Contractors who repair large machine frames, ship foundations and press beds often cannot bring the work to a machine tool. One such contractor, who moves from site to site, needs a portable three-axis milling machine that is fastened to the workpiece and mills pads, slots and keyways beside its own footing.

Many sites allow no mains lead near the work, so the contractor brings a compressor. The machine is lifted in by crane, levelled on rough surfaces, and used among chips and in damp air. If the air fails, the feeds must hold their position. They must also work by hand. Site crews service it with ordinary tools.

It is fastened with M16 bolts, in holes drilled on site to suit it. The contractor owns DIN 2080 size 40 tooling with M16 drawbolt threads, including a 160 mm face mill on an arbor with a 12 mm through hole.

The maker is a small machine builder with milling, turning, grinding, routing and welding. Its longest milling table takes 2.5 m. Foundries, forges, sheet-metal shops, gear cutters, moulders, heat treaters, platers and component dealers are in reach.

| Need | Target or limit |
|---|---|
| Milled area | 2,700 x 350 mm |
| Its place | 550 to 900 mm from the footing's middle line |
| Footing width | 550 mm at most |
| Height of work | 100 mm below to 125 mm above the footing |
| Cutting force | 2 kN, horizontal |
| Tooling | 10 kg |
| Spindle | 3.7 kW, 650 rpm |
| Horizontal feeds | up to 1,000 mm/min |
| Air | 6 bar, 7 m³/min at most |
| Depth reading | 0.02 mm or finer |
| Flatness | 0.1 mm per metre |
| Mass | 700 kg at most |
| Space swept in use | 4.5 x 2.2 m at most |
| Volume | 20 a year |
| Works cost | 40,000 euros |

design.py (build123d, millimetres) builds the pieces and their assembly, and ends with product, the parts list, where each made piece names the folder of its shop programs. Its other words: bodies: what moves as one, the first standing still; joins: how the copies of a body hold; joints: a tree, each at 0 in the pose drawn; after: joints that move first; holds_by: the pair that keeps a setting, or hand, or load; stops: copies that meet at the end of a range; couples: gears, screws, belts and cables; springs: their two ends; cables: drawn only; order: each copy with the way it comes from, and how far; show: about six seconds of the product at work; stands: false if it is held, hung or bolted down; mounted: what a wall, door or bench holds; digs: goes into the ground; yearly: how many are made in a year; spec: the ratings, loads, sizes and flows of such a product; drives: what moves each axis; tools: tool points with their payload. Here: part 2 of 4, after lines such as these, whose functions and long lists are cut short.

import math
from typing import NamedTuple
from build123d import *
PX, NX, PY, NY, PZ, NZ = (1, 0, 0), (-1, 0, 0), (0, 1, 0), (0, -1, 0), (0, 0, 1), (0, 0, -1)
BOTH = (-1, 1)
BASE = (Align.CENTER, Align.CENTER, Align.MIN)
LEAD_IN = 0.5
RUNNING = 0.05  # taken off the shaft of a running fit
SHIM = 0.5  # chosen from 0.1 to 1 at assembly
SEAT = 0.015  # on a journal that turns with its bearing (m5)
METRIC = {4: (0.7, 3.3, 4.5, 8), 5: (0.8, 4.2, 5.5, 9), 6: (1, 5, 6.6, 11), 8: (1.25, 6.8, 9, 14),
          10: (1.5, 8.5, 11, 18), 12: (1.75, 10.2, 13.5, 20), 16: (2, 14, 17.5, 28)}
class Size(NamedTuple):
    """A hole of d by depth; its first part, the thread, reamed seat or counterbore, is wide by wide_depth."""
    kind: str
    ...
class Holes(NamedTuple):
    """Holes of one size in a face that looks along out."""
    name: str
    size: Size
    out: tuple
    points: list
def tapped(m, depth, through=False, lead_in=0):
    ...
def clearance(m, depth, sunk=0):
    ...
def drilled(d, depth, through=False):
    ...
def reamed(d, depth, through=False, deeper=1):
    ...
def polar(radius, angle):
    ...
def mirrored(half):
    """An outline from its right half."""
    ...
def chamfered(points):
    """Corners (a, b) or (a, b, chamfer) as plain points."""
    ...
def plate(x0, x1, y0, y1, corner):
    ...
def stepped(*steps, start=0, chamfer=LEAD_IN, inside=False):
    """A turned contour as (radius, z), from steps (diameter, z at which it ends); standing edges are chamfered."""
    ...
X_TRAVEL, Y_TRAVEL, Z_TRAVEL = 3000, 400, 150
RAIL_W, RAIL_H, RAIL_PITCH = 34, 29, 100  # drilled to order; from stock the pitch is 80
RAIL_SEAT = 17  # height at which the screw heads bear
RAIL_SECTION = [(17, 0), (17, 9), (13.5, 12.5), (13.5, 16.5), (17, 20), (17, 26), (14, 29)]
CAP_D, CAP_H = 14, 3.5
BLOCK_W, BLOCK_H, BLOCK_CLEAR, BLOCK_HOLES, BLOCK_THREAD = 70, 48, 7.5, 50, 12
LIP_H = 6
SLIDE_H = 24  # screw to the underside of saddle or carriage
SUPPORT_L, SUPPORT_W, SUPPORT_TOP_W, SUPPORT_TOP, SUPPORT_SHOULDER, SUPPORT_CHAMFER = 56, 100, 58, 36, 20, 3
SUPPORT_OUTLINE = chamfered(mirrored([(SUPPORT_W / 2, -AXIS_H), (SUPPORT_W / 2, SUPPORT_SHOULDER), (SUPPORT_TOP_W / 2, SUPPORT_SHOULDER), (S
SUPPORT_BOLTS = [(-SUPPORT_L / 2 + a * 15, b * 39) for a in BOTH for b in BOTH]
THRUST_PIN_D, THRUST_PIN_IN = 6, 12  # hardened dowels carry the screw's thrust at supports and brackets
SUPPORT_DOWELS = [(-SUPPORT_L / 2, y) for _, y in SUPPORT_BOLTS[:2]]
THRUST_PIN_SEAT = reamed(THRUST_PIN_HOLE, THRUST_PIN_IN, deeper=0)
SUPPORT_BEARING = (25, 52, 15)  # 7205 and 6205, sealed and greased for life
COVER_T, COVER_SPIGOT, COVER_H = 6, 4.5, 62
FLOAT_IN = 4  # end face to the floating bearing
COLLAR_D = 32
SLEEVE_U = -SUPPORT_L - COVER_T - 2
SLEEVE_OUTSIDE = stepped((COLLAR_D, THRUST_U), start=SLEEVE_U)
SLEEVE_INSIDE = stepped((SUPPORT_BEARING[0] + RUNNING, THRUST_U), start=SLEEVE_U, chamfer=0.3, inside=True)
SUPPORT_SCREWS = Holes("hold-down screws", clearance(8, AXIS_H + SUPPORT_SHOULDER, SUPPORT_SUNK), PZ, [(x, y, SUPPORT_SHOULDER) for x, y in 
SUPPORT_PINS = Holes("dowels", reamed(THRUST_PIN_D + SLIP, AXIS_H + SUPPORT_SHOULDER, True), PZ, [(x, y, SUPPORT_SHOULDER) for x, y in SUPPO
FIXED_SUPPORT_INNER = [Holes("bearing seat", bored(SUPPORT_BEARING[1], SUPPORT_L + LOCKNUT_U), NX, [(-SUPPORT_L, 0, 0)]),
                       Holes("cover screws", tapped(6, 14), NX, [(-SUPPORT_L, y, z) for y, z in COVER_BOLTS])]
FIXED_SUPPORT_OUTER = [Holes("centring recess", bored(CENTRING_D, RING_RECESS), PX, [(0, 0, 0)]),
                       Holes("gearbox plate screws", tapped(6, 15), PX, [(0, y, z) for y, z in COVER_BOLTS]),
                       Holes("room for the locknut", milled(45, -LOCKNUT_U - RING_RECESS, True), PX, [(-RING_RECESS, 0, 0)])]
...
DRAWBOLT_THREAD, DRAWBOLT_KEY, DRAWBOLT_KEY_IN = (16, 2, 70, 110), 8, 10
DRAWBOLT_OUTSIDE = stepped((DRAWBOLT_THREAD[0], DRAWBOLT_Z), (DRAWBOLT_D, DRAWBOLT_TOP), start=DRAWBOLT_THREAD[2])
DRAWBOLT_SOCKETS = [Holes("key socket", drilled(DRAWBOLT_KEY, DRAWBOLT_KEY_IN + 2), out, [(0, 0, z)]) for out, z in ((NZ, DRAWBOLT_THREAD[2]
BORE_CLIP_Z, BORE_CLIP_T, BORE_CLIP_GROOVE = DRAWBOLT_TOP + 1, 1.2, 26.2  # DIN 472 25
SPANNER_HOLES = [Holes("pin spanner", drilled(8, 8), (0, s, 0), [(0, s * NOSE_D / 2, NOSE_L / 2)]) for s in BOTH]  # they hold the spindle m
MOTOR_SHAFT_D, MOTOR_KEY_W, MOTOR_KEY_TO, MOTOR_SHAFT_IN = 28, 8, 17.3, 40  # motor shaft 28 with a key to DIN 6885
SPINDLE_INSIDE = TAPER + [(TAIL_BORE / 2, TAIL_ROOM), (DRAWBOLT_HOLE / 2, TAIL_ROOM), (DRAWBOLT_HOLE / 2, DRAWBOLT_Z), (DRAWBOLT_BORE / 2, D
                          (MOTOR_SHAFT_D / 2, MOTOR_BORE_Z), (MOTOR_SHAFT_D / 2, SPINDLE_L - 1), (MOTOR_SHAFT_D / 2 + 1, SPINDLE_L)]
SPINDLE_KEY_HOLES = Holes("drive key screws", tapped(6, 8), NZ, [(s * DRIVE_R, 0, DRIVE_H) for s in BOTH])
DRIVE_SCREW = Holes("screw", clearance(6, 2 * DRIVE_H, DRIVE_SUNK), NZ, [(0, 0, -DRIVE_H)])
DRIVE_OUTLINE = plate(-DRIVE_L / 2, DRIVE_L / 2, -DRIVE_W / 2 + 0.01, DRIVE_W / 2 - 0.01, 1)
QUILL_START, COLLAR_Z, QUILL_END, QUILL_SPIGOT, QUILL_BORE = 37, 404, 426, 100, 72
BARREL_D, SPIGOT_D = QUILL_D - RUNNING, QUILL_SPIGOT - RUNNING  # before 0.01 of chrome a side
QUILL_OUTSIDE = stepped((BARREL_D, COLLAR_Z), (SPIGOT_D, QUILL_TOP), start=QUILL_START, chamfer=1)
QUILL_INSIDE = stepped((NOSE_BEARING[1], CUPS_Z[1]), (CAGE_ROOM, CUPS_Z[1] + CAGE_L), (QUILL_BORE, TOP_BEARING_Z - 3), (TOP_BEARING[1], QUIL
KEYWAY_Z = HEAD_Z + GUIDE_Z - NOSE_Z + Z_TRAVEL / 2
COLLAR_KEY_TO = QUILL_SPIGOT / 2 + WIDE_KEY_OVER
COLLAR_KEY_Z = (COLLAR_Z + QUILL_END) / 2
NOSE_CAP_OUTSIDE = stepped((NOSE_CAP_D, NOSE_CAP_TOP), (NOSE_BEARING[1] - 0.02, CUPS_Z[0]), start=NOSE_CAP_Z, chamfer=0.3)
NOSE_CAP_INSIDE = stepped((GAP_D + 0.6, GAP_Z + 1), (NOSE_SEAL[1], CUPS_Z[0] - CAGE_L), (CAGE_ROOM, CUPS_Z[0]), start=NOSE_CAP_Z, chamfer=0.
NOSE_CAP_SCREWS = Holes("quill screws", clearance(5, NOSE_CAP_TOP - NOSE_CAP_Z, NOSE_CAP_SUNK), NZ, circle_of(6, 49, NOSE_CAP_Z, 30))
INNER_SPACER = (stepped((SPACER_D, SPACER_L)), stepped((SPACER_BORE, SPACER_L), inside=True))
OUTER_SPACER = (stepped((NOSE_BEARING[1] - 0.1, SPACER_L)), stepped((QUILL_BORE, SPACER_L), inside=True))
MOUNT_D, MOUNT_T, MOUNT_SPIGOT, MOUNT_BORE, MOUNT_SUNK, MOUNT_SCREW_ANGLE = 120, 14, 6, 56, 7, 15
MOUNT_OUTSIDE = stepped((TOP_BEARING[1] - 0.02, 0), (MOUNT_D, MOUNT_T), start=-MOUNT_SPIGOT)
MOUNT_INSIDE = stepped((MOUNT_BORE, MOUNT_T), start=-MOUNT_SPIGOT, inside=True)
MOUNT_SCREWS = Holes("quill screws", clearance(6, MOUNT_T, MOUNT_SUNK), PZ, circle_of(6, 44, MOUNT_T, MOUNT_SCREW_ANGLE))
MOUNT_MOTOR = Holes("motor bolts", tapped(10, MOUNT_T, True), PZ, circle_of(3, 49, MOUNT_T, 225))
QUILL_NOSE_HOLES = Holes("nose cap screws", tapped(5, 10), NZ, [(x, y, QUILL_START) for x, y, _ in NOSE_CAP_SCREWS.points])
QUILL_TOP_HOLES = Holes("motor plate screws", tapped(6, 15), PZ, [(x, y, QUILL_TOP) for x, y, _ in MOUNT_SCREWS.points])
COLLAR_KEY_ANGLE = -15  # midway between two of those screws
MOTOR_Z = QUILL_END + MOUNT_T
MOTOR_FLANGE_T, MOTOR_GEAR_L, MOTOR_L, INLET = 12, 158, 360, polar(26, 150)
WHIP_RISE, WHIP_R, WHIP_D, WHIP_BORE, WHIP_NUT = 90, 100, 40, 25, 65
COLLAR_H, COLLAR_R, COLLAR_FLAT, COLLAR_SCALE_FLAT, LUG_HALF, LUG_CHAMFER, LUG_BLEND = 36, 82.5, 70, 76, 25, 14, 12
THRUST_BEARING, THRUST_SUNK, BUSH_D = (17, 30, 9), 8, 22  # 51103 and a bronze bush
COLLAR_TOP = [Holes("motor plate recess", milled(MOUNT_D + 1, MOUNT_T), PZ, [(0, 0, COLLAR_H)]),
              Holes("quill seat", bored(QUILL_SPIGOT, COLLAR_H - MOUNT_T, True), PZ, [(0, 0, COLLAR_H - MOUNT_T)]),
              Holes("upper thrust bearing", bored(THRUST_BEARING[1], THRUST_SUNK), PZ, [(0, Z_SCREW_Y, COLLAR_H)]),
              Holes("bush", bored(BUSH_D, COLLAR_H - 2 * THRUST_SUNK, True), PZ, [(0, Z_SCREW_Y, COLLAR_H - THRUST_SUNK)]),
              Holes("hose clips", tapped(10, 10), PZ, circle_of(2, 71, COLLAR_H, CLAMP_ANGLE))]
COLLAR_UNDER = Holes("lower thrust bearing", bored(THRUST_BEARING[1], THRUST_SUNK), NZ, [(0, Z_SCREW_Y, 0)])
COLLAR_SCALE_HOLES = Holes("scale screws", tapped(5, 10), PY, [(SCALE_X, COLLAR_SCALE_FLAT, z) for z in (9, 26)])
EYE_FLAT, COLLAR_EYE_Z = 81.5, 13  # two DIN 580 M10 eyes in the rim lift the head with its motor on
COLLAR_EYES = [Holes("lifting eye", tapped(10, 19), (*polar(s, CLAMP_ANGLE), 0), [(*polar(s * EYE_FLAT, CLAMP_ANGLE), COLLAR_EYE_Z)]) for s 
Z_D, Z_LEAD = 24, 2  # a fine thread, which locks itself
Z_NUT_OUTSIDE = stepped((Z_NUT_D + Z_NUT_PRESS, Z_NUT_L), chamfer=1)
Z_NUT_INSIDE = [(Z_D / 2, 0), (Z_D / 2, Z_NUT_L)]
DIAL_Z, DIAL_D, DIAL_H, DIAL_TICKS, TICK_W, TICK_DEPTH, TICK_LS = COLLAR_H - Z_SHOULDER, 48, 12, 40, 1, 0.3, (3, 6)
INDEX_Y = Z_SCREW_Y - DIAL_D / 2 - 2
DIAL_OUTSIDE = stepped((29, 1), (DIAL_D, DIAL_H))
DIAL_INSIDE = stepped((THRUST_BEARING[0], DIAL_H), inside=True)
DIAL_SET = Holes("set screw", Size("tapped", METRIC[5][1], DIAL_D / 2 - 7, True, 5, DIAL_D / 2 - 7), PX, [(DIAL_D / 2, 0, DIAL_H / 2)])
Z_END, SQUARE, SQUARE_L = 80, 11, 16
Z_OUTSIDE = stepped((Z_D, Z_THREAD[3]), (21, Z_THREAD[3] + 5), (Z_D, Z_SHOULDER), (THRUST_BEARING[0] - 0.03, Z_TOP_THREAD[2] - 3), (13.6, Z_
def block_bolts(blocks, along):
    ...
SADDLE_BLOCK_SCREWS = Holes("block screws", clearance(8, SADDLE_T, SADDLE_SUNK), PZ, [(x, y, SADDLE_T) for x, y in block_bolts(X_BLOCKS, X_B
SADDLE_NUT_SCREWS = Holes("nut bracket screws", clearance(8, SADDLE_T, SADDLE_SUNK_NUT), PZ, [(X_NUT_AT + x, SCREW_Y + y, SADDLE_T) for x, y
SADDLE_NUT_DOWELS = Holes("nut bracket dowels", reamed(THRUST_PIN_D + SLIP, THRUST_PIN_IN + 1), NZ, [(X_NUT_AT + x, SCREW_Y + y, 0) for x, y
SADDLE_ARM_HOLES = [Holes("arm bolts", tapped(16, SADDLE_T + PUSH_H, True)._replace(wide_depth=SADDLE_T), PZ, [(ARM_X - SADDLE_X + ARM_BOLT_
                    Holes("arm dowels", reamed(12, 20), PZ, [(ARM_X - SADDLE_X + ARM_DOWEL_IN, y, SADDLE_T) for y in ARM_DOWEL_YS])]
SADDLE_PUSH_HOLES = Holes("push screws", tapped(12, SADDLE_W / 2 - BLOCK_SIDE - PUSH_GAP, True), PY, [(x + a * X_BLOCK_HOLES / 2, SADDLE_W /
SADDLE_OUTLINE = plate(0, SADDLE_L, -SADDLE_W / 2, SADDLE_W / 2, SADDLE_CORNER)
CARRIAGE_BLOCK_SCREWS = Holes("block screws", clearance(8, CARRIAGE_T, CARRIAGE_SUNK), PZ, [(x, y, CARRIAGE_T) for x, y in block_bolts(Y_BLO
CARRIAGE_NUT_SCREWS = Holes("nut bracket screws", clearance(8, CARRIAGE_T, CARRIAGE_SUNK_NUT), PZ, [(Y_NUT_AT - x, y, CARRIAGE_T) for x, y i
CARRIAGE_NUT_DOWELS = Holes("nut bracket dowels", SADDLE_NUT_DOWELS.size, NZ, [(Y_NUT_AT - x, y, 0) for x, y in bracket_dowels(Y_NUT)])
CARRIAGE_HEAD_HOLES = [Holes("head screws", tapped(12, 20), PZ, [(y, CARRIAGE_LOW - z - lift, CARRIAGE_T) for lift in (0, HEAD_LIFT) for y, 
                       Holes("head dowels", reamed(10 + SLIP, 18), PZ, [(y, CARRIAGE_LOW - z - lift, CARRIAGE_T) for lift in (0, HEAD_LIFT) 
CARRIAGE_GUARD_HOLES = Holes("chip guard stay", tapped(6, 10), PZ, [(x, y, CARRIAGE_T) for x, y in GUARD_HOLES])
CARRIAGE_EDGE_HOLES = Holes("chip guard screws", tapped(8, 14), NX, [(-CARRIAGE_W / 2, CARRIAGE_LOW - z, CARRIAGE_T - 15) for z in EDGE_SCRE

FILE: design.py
ARM_FRONT_HOLES = [Holes("rail screws", tapped(8, 15), PZ, [(x, s * Y_RAILS / 2, 0) for s in BOTH for x in Y_RAIL_HOLES]),
                   Holes("support screws", tapped(8, 15), PZ, [(s * (ARM_L / 2 + x), y, -CHANNEL_DEPTH) for s in BOTH for x, y in SUPPORT_BOLTS]),
                   Holes("support dowels", THRUST_PIN_SEAT, PZ, [(s * (ARM_L / 2 + x), y, -CHANNEL_DEPTH) for s in BOTH for x, y in SUPPORT_DOWELS]),
                   Holes("stop posts", POST_SEAT, PZ, [(x, Y_STOP_SIDE, -CHANNEL_DEPTH) for x in Y_POSTS])]
ARM_BACK_HOLES = Holes("back plate screws", tapped(10, 19), NZ, [(x, y, -ARM_T) for x, y in BACK_BOLTS])
ARM_BOLT_HOLES = Holes("saddle bolts", clearance(16, ARM_H, ARM_BOLT_SUNK), NY, [(x, -ARM_H / 2, -ARM_BOLT_IN) for x in ARM_BOLT_XS])
ARM_EYE_HOLES = Holes("lifting eyes", tapped(16, ARM_WALL, True), NY, [(s * ARM_EYE_X, -ARM_H / 2, -ARM_EYE_IN) for s in BOTH])
ARM_DOWEL_HOLES = Holes("saddle dowels", reamed(12, 21, deeper=0), PY, [(y - ARM_Y, ARM_H / 2, -ARM_DOWEL_IN) for y in ARM_DOWEL_YS])


def bed_outline(span):
    """Seen from above; the corners at the joint stay square."""
    (x0, x1), half = span, BED_W / 2
    return chamfered([(x, y) if x == BED_JOINT else (x, y, BED_CORNER) for x, y in ((x0, -half), (x1, -half), (x1, half), (x0, half))])


def bed_pockets(span):
    """(from, to) of the pockets between the ribs over the feet."""
    bays = [(a + FOOT_L / 2, b - FOOT_L / 2) for a, b in zip(FOOT_XS, FOOT_XS[1:])]
    return [(a, b) for a, b in bays if span[0] < a and b < span[1]]


def bed_holes(span):
    x0, x1 = span
    drive_end = x0 == BED_JOINT
    end, joint_out = (1, NX) if drive_end else (-1, PX)
    patterns = [Holes("rail screws", tapped(8, 15), PZ, [(x, s * X_RAILS / 2, BED_H) for s in BOTH for x in X_RAIL_HOLES]),
                Holes("support screws", tapped(8, 15), PZ, [(end * (BED_L / 2 + x), SCREW_Y + y, TROUGH_Z) for x, y in SUPPORT_BOLTS]),
                Holes("support dowels", THRUST_PIN_SEAT, PZ, [(end * (BED_L / 2 + x), SCREW_Y + y, TROUGH_Z) for x, y in SUPPORT_DOWELS]),
                Holes("stop post", POST_SEAT, PZ, [(X_POST, X_STOP_Y, TROUGH_Z)]),
                Holes("drains", drilled(17.5, TROUGH_Z, True), PZ, [(x, y, TROUGH_Z) for x, y in FLOOR_HOLES]),
                Holes("foot screws", tapped(12, 21), NZ, [(x + a * FOOT_PAIR, s * (BED_W / 2 - FOOT_FIX), 0) for x in FOOT_XS for a in BOTH for s in BOTH]),
                Holes("joint bolts", clearance(16, JOINT_WALL) if drive_end else tapped(16, 39), joint_out, [(BED_JOINT, y, z) for y, z in JOINT_BOLTS]),
                Holes("joint dowels", reamed(16, 25 if drive_end else 27, deeper=0), joint_out, [(BED_JOINT, y, z) for y, z in JOINT_DOWELS]),
                Holes("a further extension", tapped(16, 28), NX, [(-BED_L / 2, y, z) for y, z in END_HOLES])]
    for side, out in zip(BOTH, (NY, PY)):
        y = side * BED_W / 2
        patterns += [Holes("lifting eyes", tapped(16, 31), out, [(x, y, EYE_Z) for x in EYE_XS]),
                     Holes("chain anchors", tapped(16, 28, lead_in=5), out, [(x, y, SIDE_HOLE_Z) for x in CHAIN_XS]),
                     Holes("toe clamps", drilled(25, 25), out, [(x, y, SIDE_HOLE_Z) for x in FOOT_XS if x not in CHAIN_XS])]
    patterns = [h._replace(points=[p for p in h.points if x0 <= p[0] <= x1]) for h in patterns]
    return [h for h in patterns if h.points]


# ---------------------------------------------------------------- fasteners: diameter, length
CAP_SCREWS = {"Joint bolt": (16, 80), "Foot screw": (12, 25), "Rail screw": (8, 30), "Flange screw": (8, 25), "Support screw": (8, 60),
              "Cover screw": (6, 16), "Saddle screw": (8, 30), "X bracket screw": (8, 35), "Arm bolt": (16, 220), "Back plate screw": (10, 35),
              "Carriage screw": (8, 45), "Edge screw": (8, 12), "Plate screw": (6, 25), "Gearbox cover screw": (5, 16), "Feed motor screw": (6, 30),
              "Head screw": (12, 30), "Quill key screw": (5, 10), "Nose cap screw": (5, 16),
              "Drive key screw": (6, 16), "Cutter screw": (12, 40), "Motor plate screw": (6, 20), "Nut block screw": (6, 25), "Reader screw": (4, 25),
              "Scale screw": (5, 12), "Stop screw": (6, 40)}
SET_SCREWS = {"Jack screw": (12, 20), "Push screw": (12, 25), "Z nut set screw": (6, 5), "Dial set screw": (5, 12)}
DOWELS = {"Joint dowel": (16, 50), "Arm dowel": (12, 40), "Head dowel": (10, 30), "Clutch pin": (PIN_D, PIN_L)}
# Where two dowels stand far apart the second is a diamond pin, with its lands across the line between them
DIAMOND_PINS = {"Joint diamond pin": DOWELS["Joint dowel"], "Arm diamond pin": DOWELS["Arm dowel"]}
DIAMOND_PRESS = 0.025  # on its shank (p6), so that it can't turn
SHIMS = {"Support shim": (42, 52), "Gearbox shim": (37, 47)}  # bore, outside
THRUST_PIN = (THRUST_PIN_D, 2 * THRUST_PIN_IN)


# ================================================================ features that many pieces share
def outline(points, plane=Plane.XY):
    with BuildSketch(plane) as sketch:
        with BuildLine():
            Polyline(*points, close=True)
        make_face()
    return sketch.sketch


def section(outside, inside=None):
    """Half section of a turned piece, from its contours (radius, z)."""
    return outline(outside + (inside or [(0, outside[0][1]), (0, outside[-1][1])])[::-1], Plane.XZ)


def slot(plane, length, width):
    with BuildSketch(plane) as sketch:
        SlotOverall(length, width)
    return sketch.sketch


def keyway_plane(radius, z, angle=0):
    """Touches a shaft along z at that radius and angle; its x runs along the shaft."""
    return Plane((*polar(radius, angle), z), x_dir=PZ, z_dir=(*polar(1, angle), 0))


def drill(*patterns):
    """Cuts patterns of holes out of the part that is being built."""
    for holes in patterns:
        size = holes.size
        with Locations(*[Plane(p, z_dir=holes.out) for p in holes.points]):
            if size.wide and size.wide_depth < size.depth:
                CounterBoreHole(size.d / 2, size.wide / 2, size.wide_depth, size.depth)
            else:
                Hole(max(size.d, size.wide) / 2, size.depth)
            if size.lead_in:
                mouth = max(size.d, size.wide) / 2 + size.lead_in
                Cone(mouth - size.lead_in - 0.2, mouth, size.lead_in + 0.2, align=(Align.CENTER, Align.CENTER, Align.MAX), mode=Mode.SUBTRACT)


def groove_turn(root_d, open_d, gap, flank, lead):
    """One turn of a right-hand thread's groove, gap wide at its root; it starts on +x at z = 0."""
    mouth = gap + abs(open_d - root_d) * math.tan(math.radians(flank / 2))
    with BuildPart() as turn:
        with BuildLine():
            Helix(lead, lead, root_d / 2)
        sweep(outline([(root_d / 2, -gap / 2), (open_d / 2, -mouth / 2), (open_d / 2, mouth / 2), (root_d / 2, gap / 2)], Plane.XZ), is_frenet=True)
    return turn.part


def ring_groove(z, width, *diameters):
    """Cuts a groove between two diameters, from z upward, out of the part that is being built."""
    r0, r1 = (d / 2 for d in diameters)
    revolve(outline([(r0, z), (r1, z), (r1, z + width), (r0, z + width)], Plane.XZ), Axis.Z, mode=Mode.SUBTRACT)


def ring(outside, inside=None, *patterns):
    """A turned piece with its holes."""
    with BuildPart() as piece:
        revolve(section(outside, inside), Axis.Z)
        drill(*patterns)
    return piece.part


# ================================================================ bed
def bed_section(span):
    x0, x1 = span
    lip = (X_RAILS - RAIL_W) / 2
    with BuildPart() as bed:
        extrude(outline(bed_outline(span)), BED_H + LIP_H, dir=PZ)
        with BuildSketch(Plane.XY.offset(BED_H)):  # rail seats
            with Locations(*[((x0 + x1) / 2, s * (lip + RAIL_W)) for s in BOTH]):
                Rectangle(x1 - x0, 2 * RAIL_W)
        extrude(amount=LIP_H, mode=Mode.SUBTRACT)
        with BuildSketch(Plane.XY.offset(TROUGH_Z)):  # trough
            with Locations(((x0 + x1) / 2, 0)):
                Rectangle(x1 - x0, TROUGH_W)
        extrude(amount=BED_H, mode=Mode.SUBTRACT)
        with BuildSketch(Plane.XY.offset(BED_H + LIP_H)):  # gutters
            with Locations(*[((x0 + x1) / 2, s * GUTTER_Y) for s in BOTH]):
                Rectangle(x1 - x0, GUTTER_W)
        extrude(amount=-GUTTER_DEPTH, mode=Mode.SUBTRACT)
        with BuildSketch():
            for a, b in bed_pockets(span):
                with Locations(*[((a + b) / 2, s * sum(POCKET_YS) / 2) for s in BOTH]):
                    RectangleRounded(b - a, POCKET_YS[1] - POCKET_YS[0], POCKET_R)
        extrude(amount=POCKET_DEPTH, mode=Mode.SUBTRACT)
        if span == EXTENSION_SPAN:
            with Locations((x0, SIGHT_Y, TROUGH_Z)):
                Hole(SIGHT_D / 2, TROUGH_Z)
        drill(*bed_holes(span))
    return bed.part


def make_bed():
    return bed_section(BED_SPAN)


def make_bed_extension():
    return bed_section(EXTENSION_SPAN)


def make_foot():
    with BuildPart() as foot:
        extrude(outline(FOOT_OUTLINE), FOOT_T, dir=PZ)
        drill(FOOT_SCREWS, FOOT_JACKS, FOOT_BOLT)
    return foot.part


def make_stop_post():
    with BuildPart() as post:
        revolve(section(POST_OUTSIDE), Axis.Z)
        with Locations((POST_FLAT, 0, 0)):
            Box(POST_D, POST_D, POST_H, align=(Align.MIN, Align.CENTER, Align.MIN), mode=Mode.SUBTRACT)
        drill(POST_THREAD)
    return post.part


def make_stop_sleeve():
    return ring(STOP_OUTSIDE, None, STOP_SCREW)


# ================================================================ screw supports and nut brackets
def support(*bores):
    with BuildPart() as block:
        extrude(outline(SUPPORT_OUTLINE, Plane.YZ), SUPPORT_L, dir=NX)
        drill(*bores, SUPPORT_SCREWS, SUPPORT_PINS)
    return block.part


def make_fixed_support():
    return support(*FIXED_SUPPORT_INNER, *FIXED_SUPPORT_OUTER)


def make_end_support():
    return support(*END_SUPPORT_OUTER)


def make_bearing_cover():
    with BuildPart() as cover:
        extrude(outline(COVER_OUTLINE), COVER_T, dir=NZ)
        Cylinder(SUPPORT_BEARING[1] / 2 - RUNNING / 2, COVER_SPIGOT, align=BASE)
        drill(*COVER_HOLES)
    return cover.part


def make_seal_sleeve():
    return ring(SLEEVE_OUTSIDE, SLEEVE_INSIDE)


def bracket(nut, wing=False):
    shape = mirrored([(nut.bracket_w / 2, BRACKET_BOTTOM), (nut.bracket_w / 2, SLIDE_H), (nut.boss_w / 2, SLIDE_H), (nut.boss_w / 2, BRACKET_TOP)])
    with BuildPart() as block:
        extrude(outline(shape, Plane.YZ), nut.bracket_l, dir=PX)
        if wing:
            with Locations((0, 0, BRACKET_BOTTOM)):
                Box(WING_T, WING_Y, SLIDE_H - BRACKET_BOTTOM, align=Align.MIN)
        drill(*bracket_holes(nut))
    return block.part


def make_x_nut_bracket():
    return bracket(X_NUT, wing=True)


def make_y_nut_bracket():
    return bracket(Y_NUT)


# ================================================================ saddle, arm and carriage
def make_saddle():
    with BuildPart() as saddle:
        extrude(outline(SADDLE_OUTLINE), SADDLE_T, dir=PZ)
        for y0, y1, height in SADDLE_SHOULDERS:
            with Locations((SHOULDER_FROM, y0, -height)):
                Box(SHOULDER_TO - SHOULDER_FROM, y1 - y0, height, align=Align.MIN)
        with BuildSketch():
            with Locations((0, NOTCH_Y)):
                RectangleRounded(2 * NOTCH_L, NOTCH_W, NOTCH_R)
        extrude(amount=SADDLE_T, mode=Mode.SUBTRACT)
        with BuildSketch():
            for x0, x1, width in NUT_POCKETS:
                with Locations(((x0 + x1) / 2, SCREW_Y)):
                    RectangleRounded(x1 - x0, width, NUT_POCKET_R)
        extrude(amount=NUT_POCKET_DEPTH, mode=Mode.SUBTRACT)
        drill(SADDLE_BLOCK_SCREWS, SADDLE_NUT_SCREWS, SADDLE_NUT_DOWELS, *SADDLE_ARM_HOLES, SADDLE_PUSH_HOLES)
    return saddle.part


def make_arm():
    lip = (Y_RAILS - RAIL_W) / 2
    shape = mirrored([(ARM_H / 2, -ARM_T), (ARM_H / 2, 0), (lip, 0), (lip, LIP_H), (CHANNEL_W / 2, LIP_H), (CHANNEL_W / 2, -CHANNEL_DEPTH)])
    with BuildPart() as arm:
        extrude(outline(shape, Plane.YZ), ARM_L / 2, both=True)
        with BuildSketch(Plane.XY.offset(-ARM_T)):
            for a, b in ARM_POCKETS:
                with Locations(((a + b) / 2, 0)):
                    RectangleRounded(b - a, ARM_H - 2 * ARM_WALL, POCKET_R)
        extrude(amount=ARM_POCKET_DEPTH, mode=Mode.SUBTRACT)
        drill(*ARM_FRONT_HOLES, ARM_BACK_HOLES, ARM_BOLT_HOLES, ARM_EYE_HOLES, ARM_DOWEL_HOLES)
    return arm.part


def make_back_plate():
    with BuildPart() as back:
        with BuildSketch():
            Rectangle(ARM_L, ARM_H)
        extrude(amount=-BACK_T)
        chamfer(back.edges().group_by(Axis.Z)[0], BACK_CHAMFER)
        drill(BACK_SCREWS)
    return back.part


def make_carriage():
    with BuildPart() as carriage:
        extrude(outline(CARRIAGE_OUTLINE), CARRIAGE_T, dir=PZ)
        with BuildSketch():  # passes over the end support and the nut
            Rectangle(CARRIAGE_W, CARRIAGE_SLOT_W)
        extrude(amount=CARRIAGE_SLOT_DEPTH, mode=Mode.SUBTRACT)
        with BuildSketch(Plane.XY.offset(CARRIAGE_T)):  # relief for the cutter
            with Locations((0, CARRIAGE_LOW)):
                RectangleRounded(RELIEF_W, 2 * RELIEF_H, RELIEF_R)
        extrude(amount=-RELIEF_DEPTH, mode=Mode.SUBTRACT)
        drill(CARRIAGE_BLOCK_SCREWS, CARRIAGE_NUT_SCREWS, CARRIAGE_NUT_DOWELS, *CARRIAGE_HEAD_HOLES, CARRIAGE_GUARD_HOLES, CARRIAGE_EDGE_HOLES)
    return carriage.part


# ================================================================ feed gearbox
def make_gearbox_plate():
    with BuildPart() as piece:
        extrude(outline(CASE_OUTLINE, Plane.YZ), PLATE_T, dir=PX)
        drill(*PLATE_HOLES)
    return piece.part


def make_gearbox_case():
    with BuildPart() as case:
        extrude(outline(CASE_OUTLINE, Plane.YZ.offset(PLATE_T)), CASE_L, dir=PX)
        drill(*CASE_INNER, *CASE_OUTER, *CASE_TOP, *CASE_BOTTOM, CASE_THROUGH, CASE_DRAIN)
    return case.part


def make_gearbox_cover():
    return ring(LID_OUTSIDE, LID_INSIDE, LID_SCREWS, LID_STUDS)


def make_motor_adapter():
    return ring(ADAPTER_OUTSIDE, ADAPTER_INSIDE, ADAPTER_SCREWS)


def make_centring_ring():
    return ring(CENTRING_OUTSIDE, CENTRING_INSIDE)


def make_thrust_ring():
    return ring(THRUST_RING_OUTSIDE, THRUST_RING_INSIDE)

def make_output_shaft():
    with BuildPart() as shaft:
        revolve(section(SHAFT_OUTSIDE), Axis.Z)
        drill(SHAFT_BORE)
        for z, d in SHAFT_KEYS:
            extrude(slot(keyway_plane(d / 2, z), KEY_L, KEY_W), -KEY_DEPTH, mode=Mode.SUBTRACT)
        extrude(slot(keyway_plane(0, sum(PIN_SLOT_US) / 2), PIN_SLOT_US[1] - PIN_SLOT_US[0], PIN_SLOT), CONE_BORE, both=True, mode=Mode.SUBTRACT)
    return shaft.part


def make_wheel_hub():
    with BuildPart() as hub:
        revolve(section(HUB_OUTSIDE, HUB_INSIDE), Axis.Z)
        ring_groove(WHEEL_CLIP_U - WHEEL_CLIP_T - 0.1, WHEEL_CLIP_T + 0.1, WHEEL_CLIP_GROOVE, WHEEL_BORE + 1)
        extrude(slot(keyway_plane(WHEEL_BORE / 2 - KEY_DEPTH, WHEEL_KEY_U), WHEEL_KEY_L, KEY_W), KEY_W, mode=Mode.SUBTRACT)
    return hub.part


def make_clutch_cone():
    with BuildPart() as cone:
        revolve(section(CONE_OUTSIDE, CONE_INSIDE), Axis.Z)
        for u in CONE_GROOVES:
            ring_groove(u - CONE_GROOVE_W / 2, CONE_GROOVE_W, 2 * (cone_r(u) - CONE_GROOVE_DEPTH), BELL_D)
        drill(CONE_PIN)
    return cone.part


def make_clutch_rod():
    with BuildPart() as rod:
        revolve(section(ROD_OUTSIDE), Axis.Z)
        ring_groove(ROD_SEAL_U - SEAL_GROOVE_W / 2, SEAL_GROOVE_W, SEAL_GROOVE_D, ROD_D)
        drill(ROD_PIN)
    return rod.part


def make_clutch_spring():
    return ring([(SPRING_D / 2, 0), (SPRING_D / 2, SPRING_L)], [(SPRING_D / 2 - SPRING_WIRE, 0), (SPRING_D / 2 - SPRING_WIRE, SPRING_L)])


# ================================================================ head
def housing_outline():
    with BuildSketch() as shape:
        add(outline(HOUSING_OUTLINE))
        fillet(shape.vertices().filter_by(lambda v: math.dist((v.X, abs(v.Y)), (HOUSING_BACK - FLANGE_T, HOUSING_HALF)) < 0.01), FLANGE_BLEND)
    return shape.sketch


def make_head_housing():
    back = keyway_plane(HOUSING_BACK, GUIDE_Z)
    with BuildPart() as housing:
        extrude(housing_outline(), HOUSING_H, dir=PZ)
        revolve(section(HOUSING_INSIDE), Axis.Z, mode=Mode.SUBTRACT)
        ring_groove(GREASE_Z - GREASE_W / 2, GREASE_W, QUILL_D - 1, GREASE_D)
        extrude(slot(back, GUIDE_HEAD_L + 0.4, GUIDE_HEAD_W + 0.4), -GUIDE_HEAD_T, mode=Mode.SUBTRACT)
        extrude(slot(back, GUIDE_L, GUIDE_W), -GUIDE_REACH, mode=Mode.SUBTRACT)
        drill(*HOUSING_BACK_HOLES, HOUSING_SCREWS, HOUSING_NUT_HOLES, HOUSING_READER_HOLES, HOUSING_NIPPLE, HOUSING_CLAMPS)
    return housing.part


def make_quill_key():
    with BuildPart() as key:
        extrude(slot(Plane.XY, GUIDE_HEAD_L, GUIDE_HEAD_W), GUIDE_HEAD_T)
        extrude(slot(Plane.XY, GUIDE_L - RUNNING, GUIDE_W - RUNNING), GUIDE_REACH)
        drill(GUIDE_SCREWS)
    return key.part


def make_clamp_pad():
    return ring(PAD_OUTSIDE)


def make_quill():
    with BuildPart() as quill:
        revolve(section(QUILL_OUTSIDE, QUILL_INSIDE), Axis.Z)
        extrude(slot(keyway_plane(QUILL_D / 2, KEYWAY_Z), GUIDE_L + Z_TRAVEL, GUIDE_W), -GUIDE_DEPTH, mode=Mode.SUBTRACT)
        extrude(slot(keyway_plane(QUILL_SPIGOT / 2, COLLAR_KEY_Z, COLLAR_KEY_ANGLE), WIDE_KEY_L, WIDE_KEY_W), -WIDE_KEY_DEPTH, mode=Mode.SUBTRACT)
        drill(QUILL_NOSE_HOLES, QUILL_TOP_HOLES)
    return quill.part


def make_spindle():
    with BuildPart() as spindle:
        revolve(section(SPINDLE_OUTSIDE, SPINDLE_INSIDE), Axis.Z)
        ring_groove(CLIP_Z, CLIP_T + 0.1, CLIP_GROOVE, TOP_BEARING[0] + 1)
        ring_groove(BORE_CLIP_Z - 0.1, BORE_CLIP_T + 0.1, DRAWBOLT_BORE - 1, BORE_CLIP_GROOVE)
        Box(NOSE_D + 2, DRIVE_W, DRIVE_H, align=BASE, mode=Mode.SUBTRACT)
        with Locations((0, 0, SPINDLE_L)):
            Box(MOTOR_KEY_TO, MOTOR_KEY_W, MOTOR_SHAFT_IN + 2, align=(Align.MIN, Align.CENTER, Align.MAX), mode=Mode.SUBTRACT)
        drill(SPINDLE_KEY_HOLES, *SPANNER_HOLES)
    return spindle.part


def make_drawbolt():
    with BuildPart() as bolt:
        revolve(section(DRAWBOLT_OUTSIDE), Axis.Z)
        drill(*DRAWBOLT_SOCKETS)
        for z in (DRAWBOLT_THREAD[2], DRAWBOLT_TOP):
            with BuildSketch(Plane.XY.offset(z)):
                RegularPolygon(DRAWBOLT_KEY / 2, 6, major_radius=False)
            extrude(amount=DRAWBOLT_KEY_IN, both=True, mode=Mode.SUBTRACT)
    return bolt.part


def make_drive_key():
    with BuildPart() as key:
        extrude(outline(DRIVE_OUTLINE), DRIVE_H, both=True)
        drill(DRIVE_SCREW)
    return key.part


def make_nose_cap():
    return ring(NOSE_CAP_OUTSIDE, NOSE_CAP_INSIDE, NOSE_CAP_SCREWS)


def make_inner_spacer():
    return ring(*INNER_SPACER)


def make_outer_spacer():
    return ring(*OUTER_SPACER)


def make_motor_plate():
    return ring(MOUNT_OUTSIDE, MOUNT_INSIDE, MOUNT_SCREWS, MOUNT_MOTOR)


def collar_outline():
    with BuildSketch() as shape:
        Circle(COLLAR_R)
        with Locations((0, COLLAR_SCALE_FLAT)):
            Rectangle(2 * COLLAR_FLAT, 3 * COLLAR_R, align=(Align.CENTER, Align.MAX), mode=Mode.INTERSECT)
        Rectangle(2 * EYE_FLAT, 3 * COLLAR_R, rotation=CLAMP_ANGLE, mode=Mode.INTERSECT)
        end = Z_SCREW_Y - LUG_HALF - 3
        Polygon(*chamfered([(-LUG_HALF, 0), (-LUG_HALF, end, LUG_CHAMFER), (LUG_HALF, end, LUG_CHAMFER), (LUG_HALF, 0)]), align=None)
        fillet(shape.vertices().filter_by(lambda v: abs(abs(v.X) - LUG_HALF) < 0.01 and -COLLAR_R < v.Y < 0), LUG_BLEND)
    return shape.sketch


def make_collar():
    with BuildPart() as collar:
        extrude(collar_outline(), COLLAR_H)
        drill(*COLLAR_TOP, COLLAR_UNDER, COLLAR_SCALE_HOLES, *COLLAR_EYES)
        with BuildSketch():
            Rectangle(COLLAR_KEY_TO, WIDE_KEY_W, rotation=COLLAR_KEY_ANGLE, align=(Align.MIN, Align.CENTER))
        extrude(amount=COLLAR_H, mode=Mode.SUBTRACT)
        extrude(slot(Plane((0, INDEX_Y, COLLAR_H), x_dir=PY, z_dir=PZ), TICK_LS[0] + TICK_W, TICK_W), -TICK_DEPTH, mode=Mode.SUBTRACT)  # the dial's index
    return collar.part


def make_z_screw():
    with BuildPart() as screw:
        revolve(section(Z_OUTSIDE), Axis.Z)
        with BuildSketch(Plane.XY.offset(Z_END)):  # square for the key
            Circle(Z_D)
            Rectangle(SQUARE, SQUARE, mode=Mode.SUBTRACT)
        extrude(amount=-SQUARE_L, mode=Mode.SUBTRACT)
    return screw.part


def make_z_nut():
    return ring(Z_NUT_OUTSIDE, Z_NUT_INSIDE)


def make_z_nut_block():
    with BuildPart() as block:
        extrude(outline(NUT_BLOCK_OUTLINE), NUT_BLOCK_H, dir=PZ)
        drill(*NUT_BLOCK_BORE, NUT_BLOCK_SCREWS, NUT_BLOCK_SET)
    return block.part


def make_dial():
    """Forty ticks of 0.05 mm, every fifth one long."""
    with BuildPart() as dial:
        revolve(section(DIAL_OUTSIDE, DIAL_INSIDE), Axis.Z)
        with BuildSketch(Plane.XY.offset(DIAL_H)):
            for length, count in zip(TICK_LS, (DIAL_TICKS, DIAL_TICKS // 5)):
                with PolarLocations(DIAL_D / 2, count):
                    SlotCenterToCenter(2 * length, TICK_W)
        extrude(amount=-TICK_DEPTH, mode=Mode.SUBTRACT)
        drill(DIAL_SET)
    return dial.part


# ================================================================ bought parts
def make_cap_screw(d, length):
    """ISO 4762."""
    head, socket = {4: (7, 3), 5: (8.5, 4), 6: (10, 5), 8: (13, 6), 10: (16, 8), 12: (18, 10), 16: (24, 14)}[d]
    with BuildPart() as screw:
        revolve(section([(d / 2 - 0.6, -length), (d / 2, 0.6 - length), (d / 2, 0), (head / 2, 0), (head / 2, 0.9 * d), (head / 2 - 0.1 * d, d)]), Axis.Z)
        with BuildSketch(Plane.XY.offset(d)):
            RegularPolygon(socket / 2, 6, major_radius=False)
        extrude(amount=-0.55 * d, mode=Mode.SUBTRACT)
    return screw.part


def make_set_screw(d, length):
    """ISO 4026."""
    with BuildPart() as screw:
        revolve(section([(d / 2 - 0.6, -length), (d / 2, 0.6 - length), (d / 2, 0)]), Axis.Z)
        with BuildSketch():
            RegularPolygon(d / 4, 6, major_radius=False)
        extrude(amount=-0.39 * length, mode=Mode.SUBTRACT)
    return screw.part


def hexagon(flats, height):
    with BuildPart() as head:
        with BuildSketch():
            RegularPolygon(flats / 2, 6, major_radius=False)
        extrude(amount=height)
        revolve(section([(flats / 2, 0), (0.58 * flats, 0.17 * height), (0.58 * flats, 0.83 * height), (flats / 2, height)]), Axis.Z, mode=Mode.INTERSECT)
    return head.part


def make_hex_bolt(d, length, flats, height):
    """ISO 4017."""
    with BuildPart() as bolt:
        add(hexagon(flats, height))
        revolve(section([(d / 2 - 0.6, -length), (d / 2, 0.6 - length), (d / 2, 0)]), Axis.Z)
    return bolt.part


def make_stud(d, length):
    """Threaded rod."""
    return ring([(d / 2 - 0.6, -length), (d / 2, 0.6 - length), (d / 2, 0)])


def make_nut(d, flats, height):
    """ISO 4032, or thin to ISO 4035."""
    with BuildPart() as nut:
        add(hexagon(flats, height))
        Hole(d / 2)
    return nut.part


def make_stop_nut():
    """ISO 7040 M8, with a nylon insert."""
    with BuildPart() as nut:
        add(hexagon(13, 6.8))
        revolve(section([(6.1, 6.8), (6.1, 8.2), (5.2, 9.2)]), Axis.Z)
        Hole(ROD_THREAD[0] / 2)
    return nut.part


def make_dowel(d, length):
    """ISO 2338, or hardened to ISO 8734."""
    return ring(stepped((d, length), chamfer=d / 10))


def make_diamond_pin(d, length):
    """Its shank ends under the joint's face; its head is relieved to two lands, which lie along x."""
    shank, seat, head = length / 2 - 1, d + DIAMOND_PRESS, d - RUNNING
    with BuildPart() as pin:
        revolve(outline(chamfered([(0, 0), (seat / 2, 0, d / 10), (seat / 2, shank), (head / 2, shank), (head / 2, length, d / 10), (0, length)]), Plane.XZ), Axis.Z)
        with BuildSketch(Plane.XY.offset(shank)):
            Circle(d)
            Polygon((0.7 * d, 0), (0, 0.4 * d), (-0.7 * d, 0), (0, -0.4 * d), mode=Mode.SUBTRACT)
        extrude(amount=length - shank, mode=Mode.SUBTRACT)
    return pin.part


def make_shim(bore, outside):
    """DIN 988."""
    return ring([(outside / 2 - 0.05, 0), (outside / 2 - 0.05, SHIM)], [(bore / 2 + 0.05, 0), (bore / 2 + 0.05, SHIM)])


def make_o_ring(bore, cord):
    with BuildPart() as seal:
        Torus((bore + cord) / 2, cord / 2)
    return seal.part


def make_key(width, height, length):
    """DIN 6885 A."""
    with BuildPart() as key:
        extrude(slot(Plane.XY, length, width), height)
    return key.part


def ball_track(bore, outside):
    """Pitch radius and ball radius."""
    return (bore + outside) / 4, 0.15 * (outside - bore)


def make_inner_ring(bore, outside, width):
    pitch, ball = ball_track(bore, outside)
    with BuildPart() as piece:
        revolve(section([(pitch - 0.55 * ball, 0), (pitch - 0.55 * ball, width)], stepped((bore, width), chamfer=0.3, inside=True)), Axis.Z)
        with Locations((0, 0, width / 2)):
            Torus(pitch, ball + 0.03, mode=Mode.SUBTRACT)
    return piece.part


def make_outer_ring(bore, outside, width):
    """With the balls, as the ring that they sweep."""
    pitch, ball = ball_track(bore, outside)
    with BuildPart() as piece:
        revolve(section(stepped((outside, width), chamfer=0.3), [(pitch + 0.55 * ball, 0), (pitch + 0.55 * ball, width)]), Axis.Z)
        with Locations((0, 0, width / 2)):
            Torus(pitch, ball)
    return piece.part


def raceway_r(z):
    """Of the taper roller bearing's cup, over the cone's back face."""
    return NOSE_BEARING[1] / 2 - 2.75 - (z - NOSE_BEARING[2] + CUP_W) * math.tan(math.radians(15.75))


def make_cone():
    """Of a taper roller bearing, with its rollers; its back face is on z = 0."""
    bore, _, width = NOSE_BEARING
    rollers = [(raceway_r(z) - RUNNING, z) for z in (width - CUP_W - 0.5, width - 1)]
    return ring([(bore / 2 + 7.8, 0), (bore / 2 + 7.8, 2.5), *rollers, (bore / 2 + 4, width - 1), (bore / 2 + 4, width)], stepped((bore, width), chamfer=0.3, inside=True))


def make_cup():
    _, outside, width = NOSE_BEARING
    return ring(stepped((outside, width), start=width - CUP_W, chamfer=0.3), [(raceway_r(z), z) for z in (width - CUP_W, width)])


def make_shaft_washer():
    bore, outside, _ = THRUST_BEARING
    return ring(stepped((outside - 0.6, 3), chamfer=0.3), stepped((bore, 3), chamfer=0.3, inside=True))


def make_housing_washer():
    """With the cage and balls."""
    bore, outside, height = THRUST_BEARING
    return ring(stepped((outside - 1, 6), (outside, height), start=3, chamfer=0.3), stepped((bore + 0.6, height), start=3, chamfer=0.3, inside=True))


def make_bush():
    length = COLLAR_H - 2 * THRUST_SUNK - 4
    return ring(stepped((BUSH_D, length)), stepped((THRUST_BEARING[0], length), inside=True))


def make_lip_seal(shaft, outside, width):
    """DIN 3760 A, open toward +z."""
    r, rim = shaft / 2, outside / 2
    with BuildPart() as seal:
        revolve(outline([(r + 1, 0), (rim, 0), (rim, width), (rim - 1.5, width), (rim - 1.5, 2), (r + 2.5, 2), (r + 2.5, width - 1), (r + 0.8, width - 1), (r, width - 2), (r, width - 2.5)], Plane.XZ), Axis.Z)
    return seal.part


def make_sealing_cap(outside, width):
    """A rubber-covered steel cup for an H7 or H8 bore, drawn as fitted and open toward +z."""
    rim, wall = outside / 2, 1.5
    return ring([(rim, 0), (rim, width - LEAD_IN), (rim - LEAD_IN, width)], [(0, 0), (0, wall), (rim - wall, wall), (rim - wall, width)])


def make_wiper():
    """Metal-cased, with its lip toward +z."""
    r = BARREL_D / 2
    return ring([(WIPER_D / 2 - 0.5, 0), (WIPER_D / 2, 0.5), (WIPER_D / 2, WIPER_SEAT), (r + 2.5, WIPER_SEAT), (r + 0.8, WIPER_H)], [(r + 1.5, 0), (r + 1.5, WIPER_SEAT - 2), (r, WIPER_H - 1), (r, WIPER_H)])


def make_locknut(thread, outside, face, height):
    """KMK: a slotted nut that a screw of its own locks on the thread."""
    with BuildPart() as nut:
        revolve(section([(face / 2, 0), (outside / 2, 2), (outside / 2, height)], [(thread / 2, 0), (thread / 2, height)]), Axis.Z)
        with BuildSketch():
            with PolarLocations(outside / 2, 4):
                Rectangle(4, 5)
        extrude(amount=height, mode=Mode.SUBTRACT)
    return nut.part


def make_circlip(bore, outside, thickness):
    """DIN 471 or 472."""
    with BuildPart() as clip:
        with BuildSketch():
            Circle(outside / 2)
            Circle(bore / 2, mode=Mode.SUBTRACT)
            Rectangle(outside, 3, align=(Align.MIN, Align.CENTER), mode=Mode.SUBTRACT)
        extrude(amount=thickness)
    return clip.part


def make_rail(start, end, holes):
    with BuildPart() as rail:
        extrude(outline(mirrored(RAIL_SECTION), Plane.YZ.offset(start)), end - start, dir=PX)
        drill(Holes("screws", clearance(8, RAIL_H, RAIL_H - RAIL_SEAT), PZ, [(x, 0, RAIL_H) for x in holes]))
    return rail.part


def make_rail_cap():
    return ring([(CAP_D / 2 - 0.4, -CAP_H), (CAP_D / 2, 0.6 - CAP_H), (CAP_D / 2, 0)])


def make_guide_block(length, along):
    """Steel body, end caps and a grease nipple at -x."""
    cap = 16
    way = mirrored([(y + RUNNING, z + 0.5 * (z == RAIL_H)) for y, z in RAIL_SECTION])
    with BuildPart() as block:
        extrude(outline(plate(-BLOCK_W / 2, BLOCK_W / 2, BLOCK_CLEAR, BLOCK_H, 1), Plane.YZ), length / 2 - cap, both=True)
        extrude(outline(plate(1.5 - BLOCK_W / 2, BLOCK_W / 2 - 1.5, BLOCK_CLEAR + 0.5, BLOCK_H - 2, 4), Plane.YZ), length / 2, both=True)
        extrude(outline(way, Plane.YZ), length, both=True, mode=Mode.SUBTRACT)
        with Locations(Plane((-length / 2, 0, BLOCK_H - 10), z_dir=NX)):
            add(ring([(4, 0), (4, 3), (2.2, 4), (3.2, 6), (2, 8)]))
        with Locations(*[Plane((a * length / 2, b * 25, 22), z_dir=(a, 0, 0)) for a in BOTH for b in BOTH]):
            Hole(3, 1)
        drill(Holes("screws", Size("tapped", 8, BLOCK_THREAD), PZ, [(x, y, BLOCK_H) for x, y in block_bolts([(0, 0)], along)]))
    return block.part


def make_ball_screw(nut, length):
    """Rolled screw with finished ends; z = 0 at the drive end of bed or arm. Its track is left plain."""
    journal, _, width = SUPPORT_BEARING
    clip = -length + FLOAT_IN
    collar = [(COLLAR_D, -length + SUPPORT_L - 4)] if nut.screw > COLLAR_D else []
    steps = [(journal + SEAT, clip + width), *collar, (nut.screw, SLEEVE_U), (journal + SEAT, SCREW_THREAD[2] - SCREW_RELIEF_W), (SCREW_RELIEF_D, SCREW_THREAD[2]),
             (SCREW_THREAD[0], SCREW_THREAD[3]), (STUB_D, COUPLING_U + STUB_L)]
    with BuildPart() as screw:
        revolve(section(stepped(*steps, start=-length)), Axis.Z)
        with BuildSketch(Plane.XY.offset(clip)):
            Circle(journal)
            Circle(23.9 / 2, mode=Mode.SUBTRACT)
        extrude(amount=-1.3, mode=Mode.SUBTRACT)
        extrude(slot(keyway_plane(STUB_D / 2, SCREW_KEY_U), KEY_L, KEY_W), -KEY_DEPTH, mode=Mode.SUBTRACT)
    return screw.part


def make_ball_nut(nut):
    with BuildPart() as piece:
        with BuildSketch(Plane.YZ):
            Circle(nut.flange / 2)
            Rectangle(nut.flange, nut.flats, mode=Mode.INTERSECT)
            with Locations(*flange_bolts(nut), *[polar(s * nut.circle / 2, angle) for angle in nut.spare_holes for s in BOTH]):
                Circle(METRIC[8][2] / 2, mode=Mode.SUBTRACT)
        extrude(amount=-nut.flange_t)
        with BuildSketch(Plane.YZ):
            Circle(nut.body / 2 - 0.01)
        extrude(amount=nut.length)
        with Locations(Plane.YZ):
            Hole(nut.screw / 2 + RUNNING)
        drill(nut_nipple(nut))
    return piece.part


def make_eye_bolt():
    """DIN 580 M16; the ring stands in the xz plane."""
    with BuildPart() as eye:
        revolve(section([(7.4, -27), (8, -26.4), (8, 0), (17.5, 0), (17.5, 5), (10, 12)]), Axis.Z)
        with Locations(Plane.XZ.shift_origin((0, 0, 32))):
            Torus(24.5, 6.8)
    return eye.part


def gap_outline(z):
    """A tooth gap of the worm wheel at height z: off the middle, the worm's flank stands further out and slants less."""
    pitch_r, lean = WHEEL_PITCH_D / 2, math.asin(2 * z / WORM_PITCH_D)
    angle = math.atan(math.tan(math.radians(PRESSURE_ANGLE)) * math.cos(lean))
    width = WORM_LEAD / 2 + BACKLASH - WORM_PITCH_D * (1 - math.cos(lean)) * math.tan(angle)
    root_r = WORM_CENTRES - math.sqrt((WORM_D / 2 + MODULE / 4) ** 2 - z ** 2)
    middle = 180 / TEETH + math.degrees(lean) / TEETH

    def half(r):
        at = math.acos(min(pitch_r * math.cos(angle) / r, 1))
        return math.degrees(width / WHEEL_PITCH_D + math.tan(at) - at - math.tan(angle) + angle)

    radii = [root_r + (WHEEL_D / 2 + 0.5 - root_r) * k / 4 for k in range(5)]
    flanks = [[polar(r, middle + s * half(r)) for r in radii] for s in BOTH]
    with BuildSketch(Plane.XY.offset(z)) as gap:
        with BuildLine():
            for flank in flanks:
                Spline(*flank)
            for end in (0, -1):
                Line(flanks[0][end], flanks[1][end])
        make_face()
    return gap.sketch


def make_worm_wheel():
    """Its throat wraps the worm, so that the teeth bear along lines; a tooth stands on +x."""
    with BuildPart() as gap:
        loft([gap_outline((WHEEL_HALF + 1) * k / 3) for k in range(-3, 4)])
    with BuildPart() as wheel:
        revolve(section(stepped((WHEEL_D, WHEEL_HALF), start=-WHEEL_HALF, chamfer=1), stepped((WHEEL_BORE, WHEEL_HALF), start=-WHEEL_HALF, inside=True)), Axis.Z)
        Torus(WORM_CENTRES, THROAT_R, mode=Mode.SUBTRACT)
        with PolarLocations(0, TEETH):
            add(gap.part, mode=Mode.SUBTRACT)
        Box(WHEEL_BORE / 2 + KEY_OVER, KEY_W, 2 * WHEEL_HALF, align=(Align.MIN, Align.CENTER, Align.CENTER), mode=Mode.SUBTRACT)
    return wheel.part


def make_worm():
    turn = groove_turn(WORM_ROOT, WORM_D + 1, WORM_GAP, 2 * PRESSURE_ANGLE, WORM_LEAD)
    with BuildPart() as worm:
        revolve(section(WORM_OUTSIDE), Axis.Z)
        with Locations(*[(0, 0, k * WORM_LEAD) for k in range(-3, 3)]):
            add(turn, mode=Mode.SUBTRACT)
        drill(WORM_BORE)
        with Locations((0, 0, WORM_TOP)):
            Box(FEED_KEY_TO, FEED_KEY_W, FEED_SHAFT_IN + 1, align=(Align.MIN, Align.CENTER, Align.MAX), mode=Mode.SUBTRACT)
    return worm.part

def make_coupling():
    """Jaw coupling 19/24; its two hubs and spider are drawn as one piece"""
    with BuildPart() as coupling:
        revolve(section(stepped((COUPLING_D, STUB_L), (COUPLING_D - 1, COUPLING_L - STUB_L), (COUPLING_D, COUPLING_L)), stepped((STUB_D, COUPLING_L), inside=True)), Axis.Z)
        Box(STUB_D / 2 + KEY_OVER, KEY_W, COUPLING_L, align=(Align.MIN, Align.CENTER, Align.MIN), mode=Mode.SUBTRACT)
    return coupling.part


def make_grease_nipple():
    """DIN 71412 A M6."""
    with BuildPart() as nipple:
        revolve(section([(2.5, -NIPPLE_THREAD), (3, 0.5 - NIPPLE_THREAD), (3, 3), (2.2, 4.5), (3.25, 7.5), (2, 10)]), Axis.Z)
        add(hexagon(7, 3))
    return nipple.part


def make_breather():
    """With a sintered filter."""
    with BuildPart() as breather:
        revolve(section([(4.5, -PLUG_THREAD), (5, 0.5 - PLUG_THREAD), (5, 10), (3.5, 12)]), Axis.Z)
        add(hexagon(14, 5))
        drill(Holes("air", drilled(5, PLUG_THREAD + 8), NZ, [(0, 0, -PLUG_THREAD)]))
    return breather.part


def make_drain_plug():
    """DIN 908 M10x1."""
    with BuildPart() as plug:
        revolve(section([(4.5, -PLUG_THREAD), (5, 0.5 - PLUG_THREAD), (5, 0), (7, 0), (7, 3)]), Axis.Z)
        with BuildSketch(Plane.XY.offset(3)):
            RegularPolygon(2.5, 6, major_radius=False)
        extrude(amount=-5, mode=Mode.SUBTRACT)
    return plug.part


def make_handwheel():
    """Solid disc handwheel with a keyed bore, turned by its rim."""
    rim = HANDWHEEL_D / 2
    with BuildPart() as wheel:
        with BuildSketch(Plane.XZ) as shape:
            with BuildLine():
                Polyline((HANDWHEEL_BORE / 2, 0), (23, 0), (25, 5), (rim, 9), (rim, RIM_FACE), (rim - 22, RIM_FACE), (rim - 26, 15), (25, 13), (22, HANDWHEEL_HUB), (HANDWHEEL_BORE / 2, HANDWHEEL_HUB), close=True)
            make_face()
            fillet(shape.vertices().group_by(Axis.X)[-1], 4)
        revolve(axis=Axis.Z)
        Box(HANDWHEEL_BORE / 2 + KEY_OVER, KEY_W, HANDWHEEL_HUB, align=(Align.MIN, Align.CENTER, Align.MIN), mode=Mode.SUBTRACT)
    return wheel.part


def make_knob():
    """Star knob with a steel bush, tapped through."""
    with BuildPart() as knob:
        revolve(section([(9, 0), (9, 7), (KNOB_D / 2, 10), (KNOB_D / 2, KNOB_H - 2), (KNOB_D / 2 - 2, KNOB_H)]), Axis.Z)
        with PolarLocations(KNOB_D / 2 + 2, 7):
            Hole(5.5)
        Hole(ROD_THREAD[0] / 2)
    return knob.part


def carrier(journal, plate_d, play, start):
    """A gear head's output journal with its planet carrier, or with play the room for them."""
    return [(journal / 2 + play, start), (journal / 2 + play, 70 - play), (plate_d / 2 + play, 70 - play), (plate_d / 2 + play, 95 + play)]


def spanner_flats(across, z, height):
    """Cuts two flats into the feed motor that is being built; one lies on the side of its exhaust."""
    with Locations((0, 0, z)):
        with PolarLocations(across / 2, 2, EXHAUST_ANGLE):
            Box(across, across, height, align=(Align.MIN, Align.CENTER, Align.MIN), mode=Mode.SUBTRACT)


def make_feed_gear_head():
    """The planetary head of a feed motor, with its flange; z = 0 on the adapter."""
    with BuildPart() as head:
        revolve(section(stepped((SHAFT_SEAL[1] - 0.02, 0), (88, FEED_FLANGE_T), (60, 33), (66, 53), (68, 118), (66, FEED_GEAR_L), start=-3, chamfer=1)), Axis.Z)
        for z, root in ((19, 57), (52, 64), (117, 64)):  # seams
            ring_groove(z, SEAM_W, root, 70)
        spanner_flats(FEED_FLATS, 47, 12)
        revolve(section(carrier(17, 40, 0.1, -3)), Axis.Z, mode=Mode.SUBTRACT)
        drill(Holes("motor", Size("tapped", FEED_MOTOR_THREAD, 16), PZ, [(0, 0, FEED_GEAR_L)]), ADAPTER_SCREWS._replace(points=[(x, y, FEED_FLANGE_T) for x, y, _ in ADAPTER_SCREWS.points]))
    return head.part


def make_feed_motor_case():
    """Vane motor with exhaust slots and a G1/2 inlet."""
    cone = FEED_MOTOR_L - 20
    with BuildPart() as case:
        revolve(section([(FEED_MOTOR_THREAD / 2, FEED_GEAR_L - 14), (FEED_MOTOR_THREAD / 2, FEED_GEAR_L), (37.5, FEED_GEAR_L), (39, FEED_GEAR_L + 1.5), (39, 226), (38, 227), (38, 229), (39, 230), (39, 233), (25, cone)]), Axis.Z)
        with Locations((0, 0, cone)):
            add(hexagon(42, FEED_MOTOR_L - cone))
        ring_groove(FEED_GEAR_L + 4, SEAM_W, 75, 80)
        spanner_flats(FEED_FLATS, 238, cone - 238)
        with Locations(*[Location((*polar(39, EXHAUST_ANGLE), z), (0, 0, EXHAUST_ANGLE)) for z in (185, 213)]):
            Box(10, 44, 4, mode=Mode.SUBTRACT)
        drill(Holes("inlet", drilled(21, 30), PZ, [(0, 0, FEED_MOTOR_L)]))
    return case.part


def motor_shaft(d, tip, engaged, key_w, key_to, journal, plate_d):
    r = d / 2 - 0.01
    with BuildPart() as shaft:
        revolve(section([(r - 0.5, tip), (r, tip + 0.5), (r, -2), *carrier(journal, plate_d, 0, -2)]), Axis.Z)
        extrude(slot(keyway_plane(0, tip + engaged / 2), engaged - 2, key_w - 0.02), key_to - 0.3)
    return shaft.part


def make_feed_motor_shaft():
    return motor_shaft(FEED_SHAFT_D, WORM_TOP - FEED_SHAFT_IN - CASE_HALF - ADAPTER_T, FEED_SHAFT_IN, FEED_KEY_W, FEED_KEY_TO, 17, 40)


def make_elbow():
    """Swivel elbow G1/2 with a coupling plug toward +x."""
    with BuildPart() as elbow:
        revolve(section([(10.5, -14), (10.5, 0), (15, 0), (15, 14), (18, 14), (18, 24), (12, 28), (12, ELBOW_H + 10), (9, ELBOW_H + 13)]), Axis.Z)
        with Locations(Plane((0, 0, ELBOW_H), z_dir=PX)):
            add(ring([(9.5, 0), (9.5, 18), (13, 18), (13, 26), (11, 27), (14, 29), (14, 38), (12, 40)]))
        drill(Holes("air", drilled(13, ELBOW_H + 18), NZ, [(0, 0, -14)]), Holes("air", drilled(12, 40), PX, [(40, 0, ELBOW_H)]))
    return elbow.part


def make_spindle_motor_case():
    """Flange, planetary head and vane motor, with a G1 inlet and an exhaust port; z = 0 on the motor plate."""
    with BuildPart() as case:
        revolve(section(stepped((MOUNT_BORE - 0.02, 0), (118, MOTOR_FLANGE_T), (72, 46), (96, 65), (108, MOTOR_GEAR_L), start=-5, chamfer=1.5)), Axis.Z)
        revolve(section([(57, MOTOR_GEAR_L), (59, MOTOR_GEAR_L + 2), (59, 172), (61, 173), (61, 312), (63.5, 313), (63.5, 330), (62, 332), (60, 333), (60, 340), (53.5, 352), (46, 352), (46, MOTOR_L)]), Axis.Z)
        for z, root in ((MOTOR_GEAR_L - SEAM_W, 105), (174, 119)):  # seams
            ring_groove(z, SEAM_W, root, 124)
        ring_groove(MOTOR_FLANGE_T - 1, 1, 76, 76 + 2 * SEAM_W)
        with PolarLocations(59, len(MOUNT_SCREWS.points), MOUNT_SCREW_ANGLE):  # notches in the flange
            Box(18, 14, MOTOR_FLANGE_T, align=BASE, mode=Mode.SUBTRACT)
        revolve(section(carrier(35, 80, 0.1, -5)), Axis.Z, mode=Mode.SUBTRACT)
        drill(Holes("inlet", drilled(33, 40), PZ, [(*INLET, MOTOR_L)]), Holes("exhaust", drilled(22, 40), PZ, [(-INLET[0], -INLET[1], MOTOR_L)]),
              Holes("bolts", clearance(10, MOTOR_FLANGE_T), PZ, [(x, y, MOTOR_FLANGE_T) for x, y, _ in MOUNT_MOTOR.points]))
    return case.part


def make_spindle_motor_shaft():
    return motor_shaft(MOTOR_SHAFT_D, SPINDLE_L - MOTOR_SHAFT_IN - MOTOR_Z, MOTOR_SHAFT_IN, MOTOR_KEY_W, MOTOR_KEY_TO, 35, 80)


def make_hose_nipple():
    with BuildPart() as nipple:
        revolve(section([(16.5, -18), (16.5, 26), (24, 28), (24, 36), (22, 37), (22, 46), (25, 47), (25, WHIP_NUT - 2), (23, WHIP_NUT)]), Axis.Z)
        add(hexagon(38, 16))
        Hole(WHIP_BORE / 2)
    return nipple.part


def make_whip_hose():
    """Rises from the nipple and bends over toward +x."""
    with BuildPart() as hose:
        with BuildLine(Plane.XZ):
            Line((0, WHIP_NUT), (0, WHIP_RISE))
            CenterArc((WHIP_R, WHIP_RISE), WHIP_R, 180, -90)
        with BuildSketch(Plane.XY.offset(WHIP_NUT)):
            Circle(WHIP_D / 2)
            Circle(WHIP_BORE / 2, mode=Mode.SUBTRACT)
        sweep()
        ring_groove(WHIP_RISE - 2 * SEAM_W, SEAM_W, WHIP_D - 2, WHIP_D + 2)  # the edge of its sleeve
    return hose.part


def make_hose_coupling():
    return ring(stepped((46, 8), (54, 22), (40, 34), chamfer=2), [(WHIP_BORE / 2, 0), (WHIP_BORE / 2, 34)])


def make_clamp_lever():
    """Clamping lever with an M12 stud; z = 0 at the stud's tip, the handle points to +x."""
    with BuildPart() as lever:
        revolve(section(stepped((12, LEVER_STUD), (23, LEVER_STUD + 26), chamfer=1)), Axis.Z)
        with Locations(Plane((4, 0, LEVER_STUD + 17), z_dir=(math.cos(math.radians(17)), 0, math.sin(math.radians(17))))):
            add(ring([(6, 0), (6, 14), (9, 54), (7.5, 60), (4, 62)]))
    return lever.part
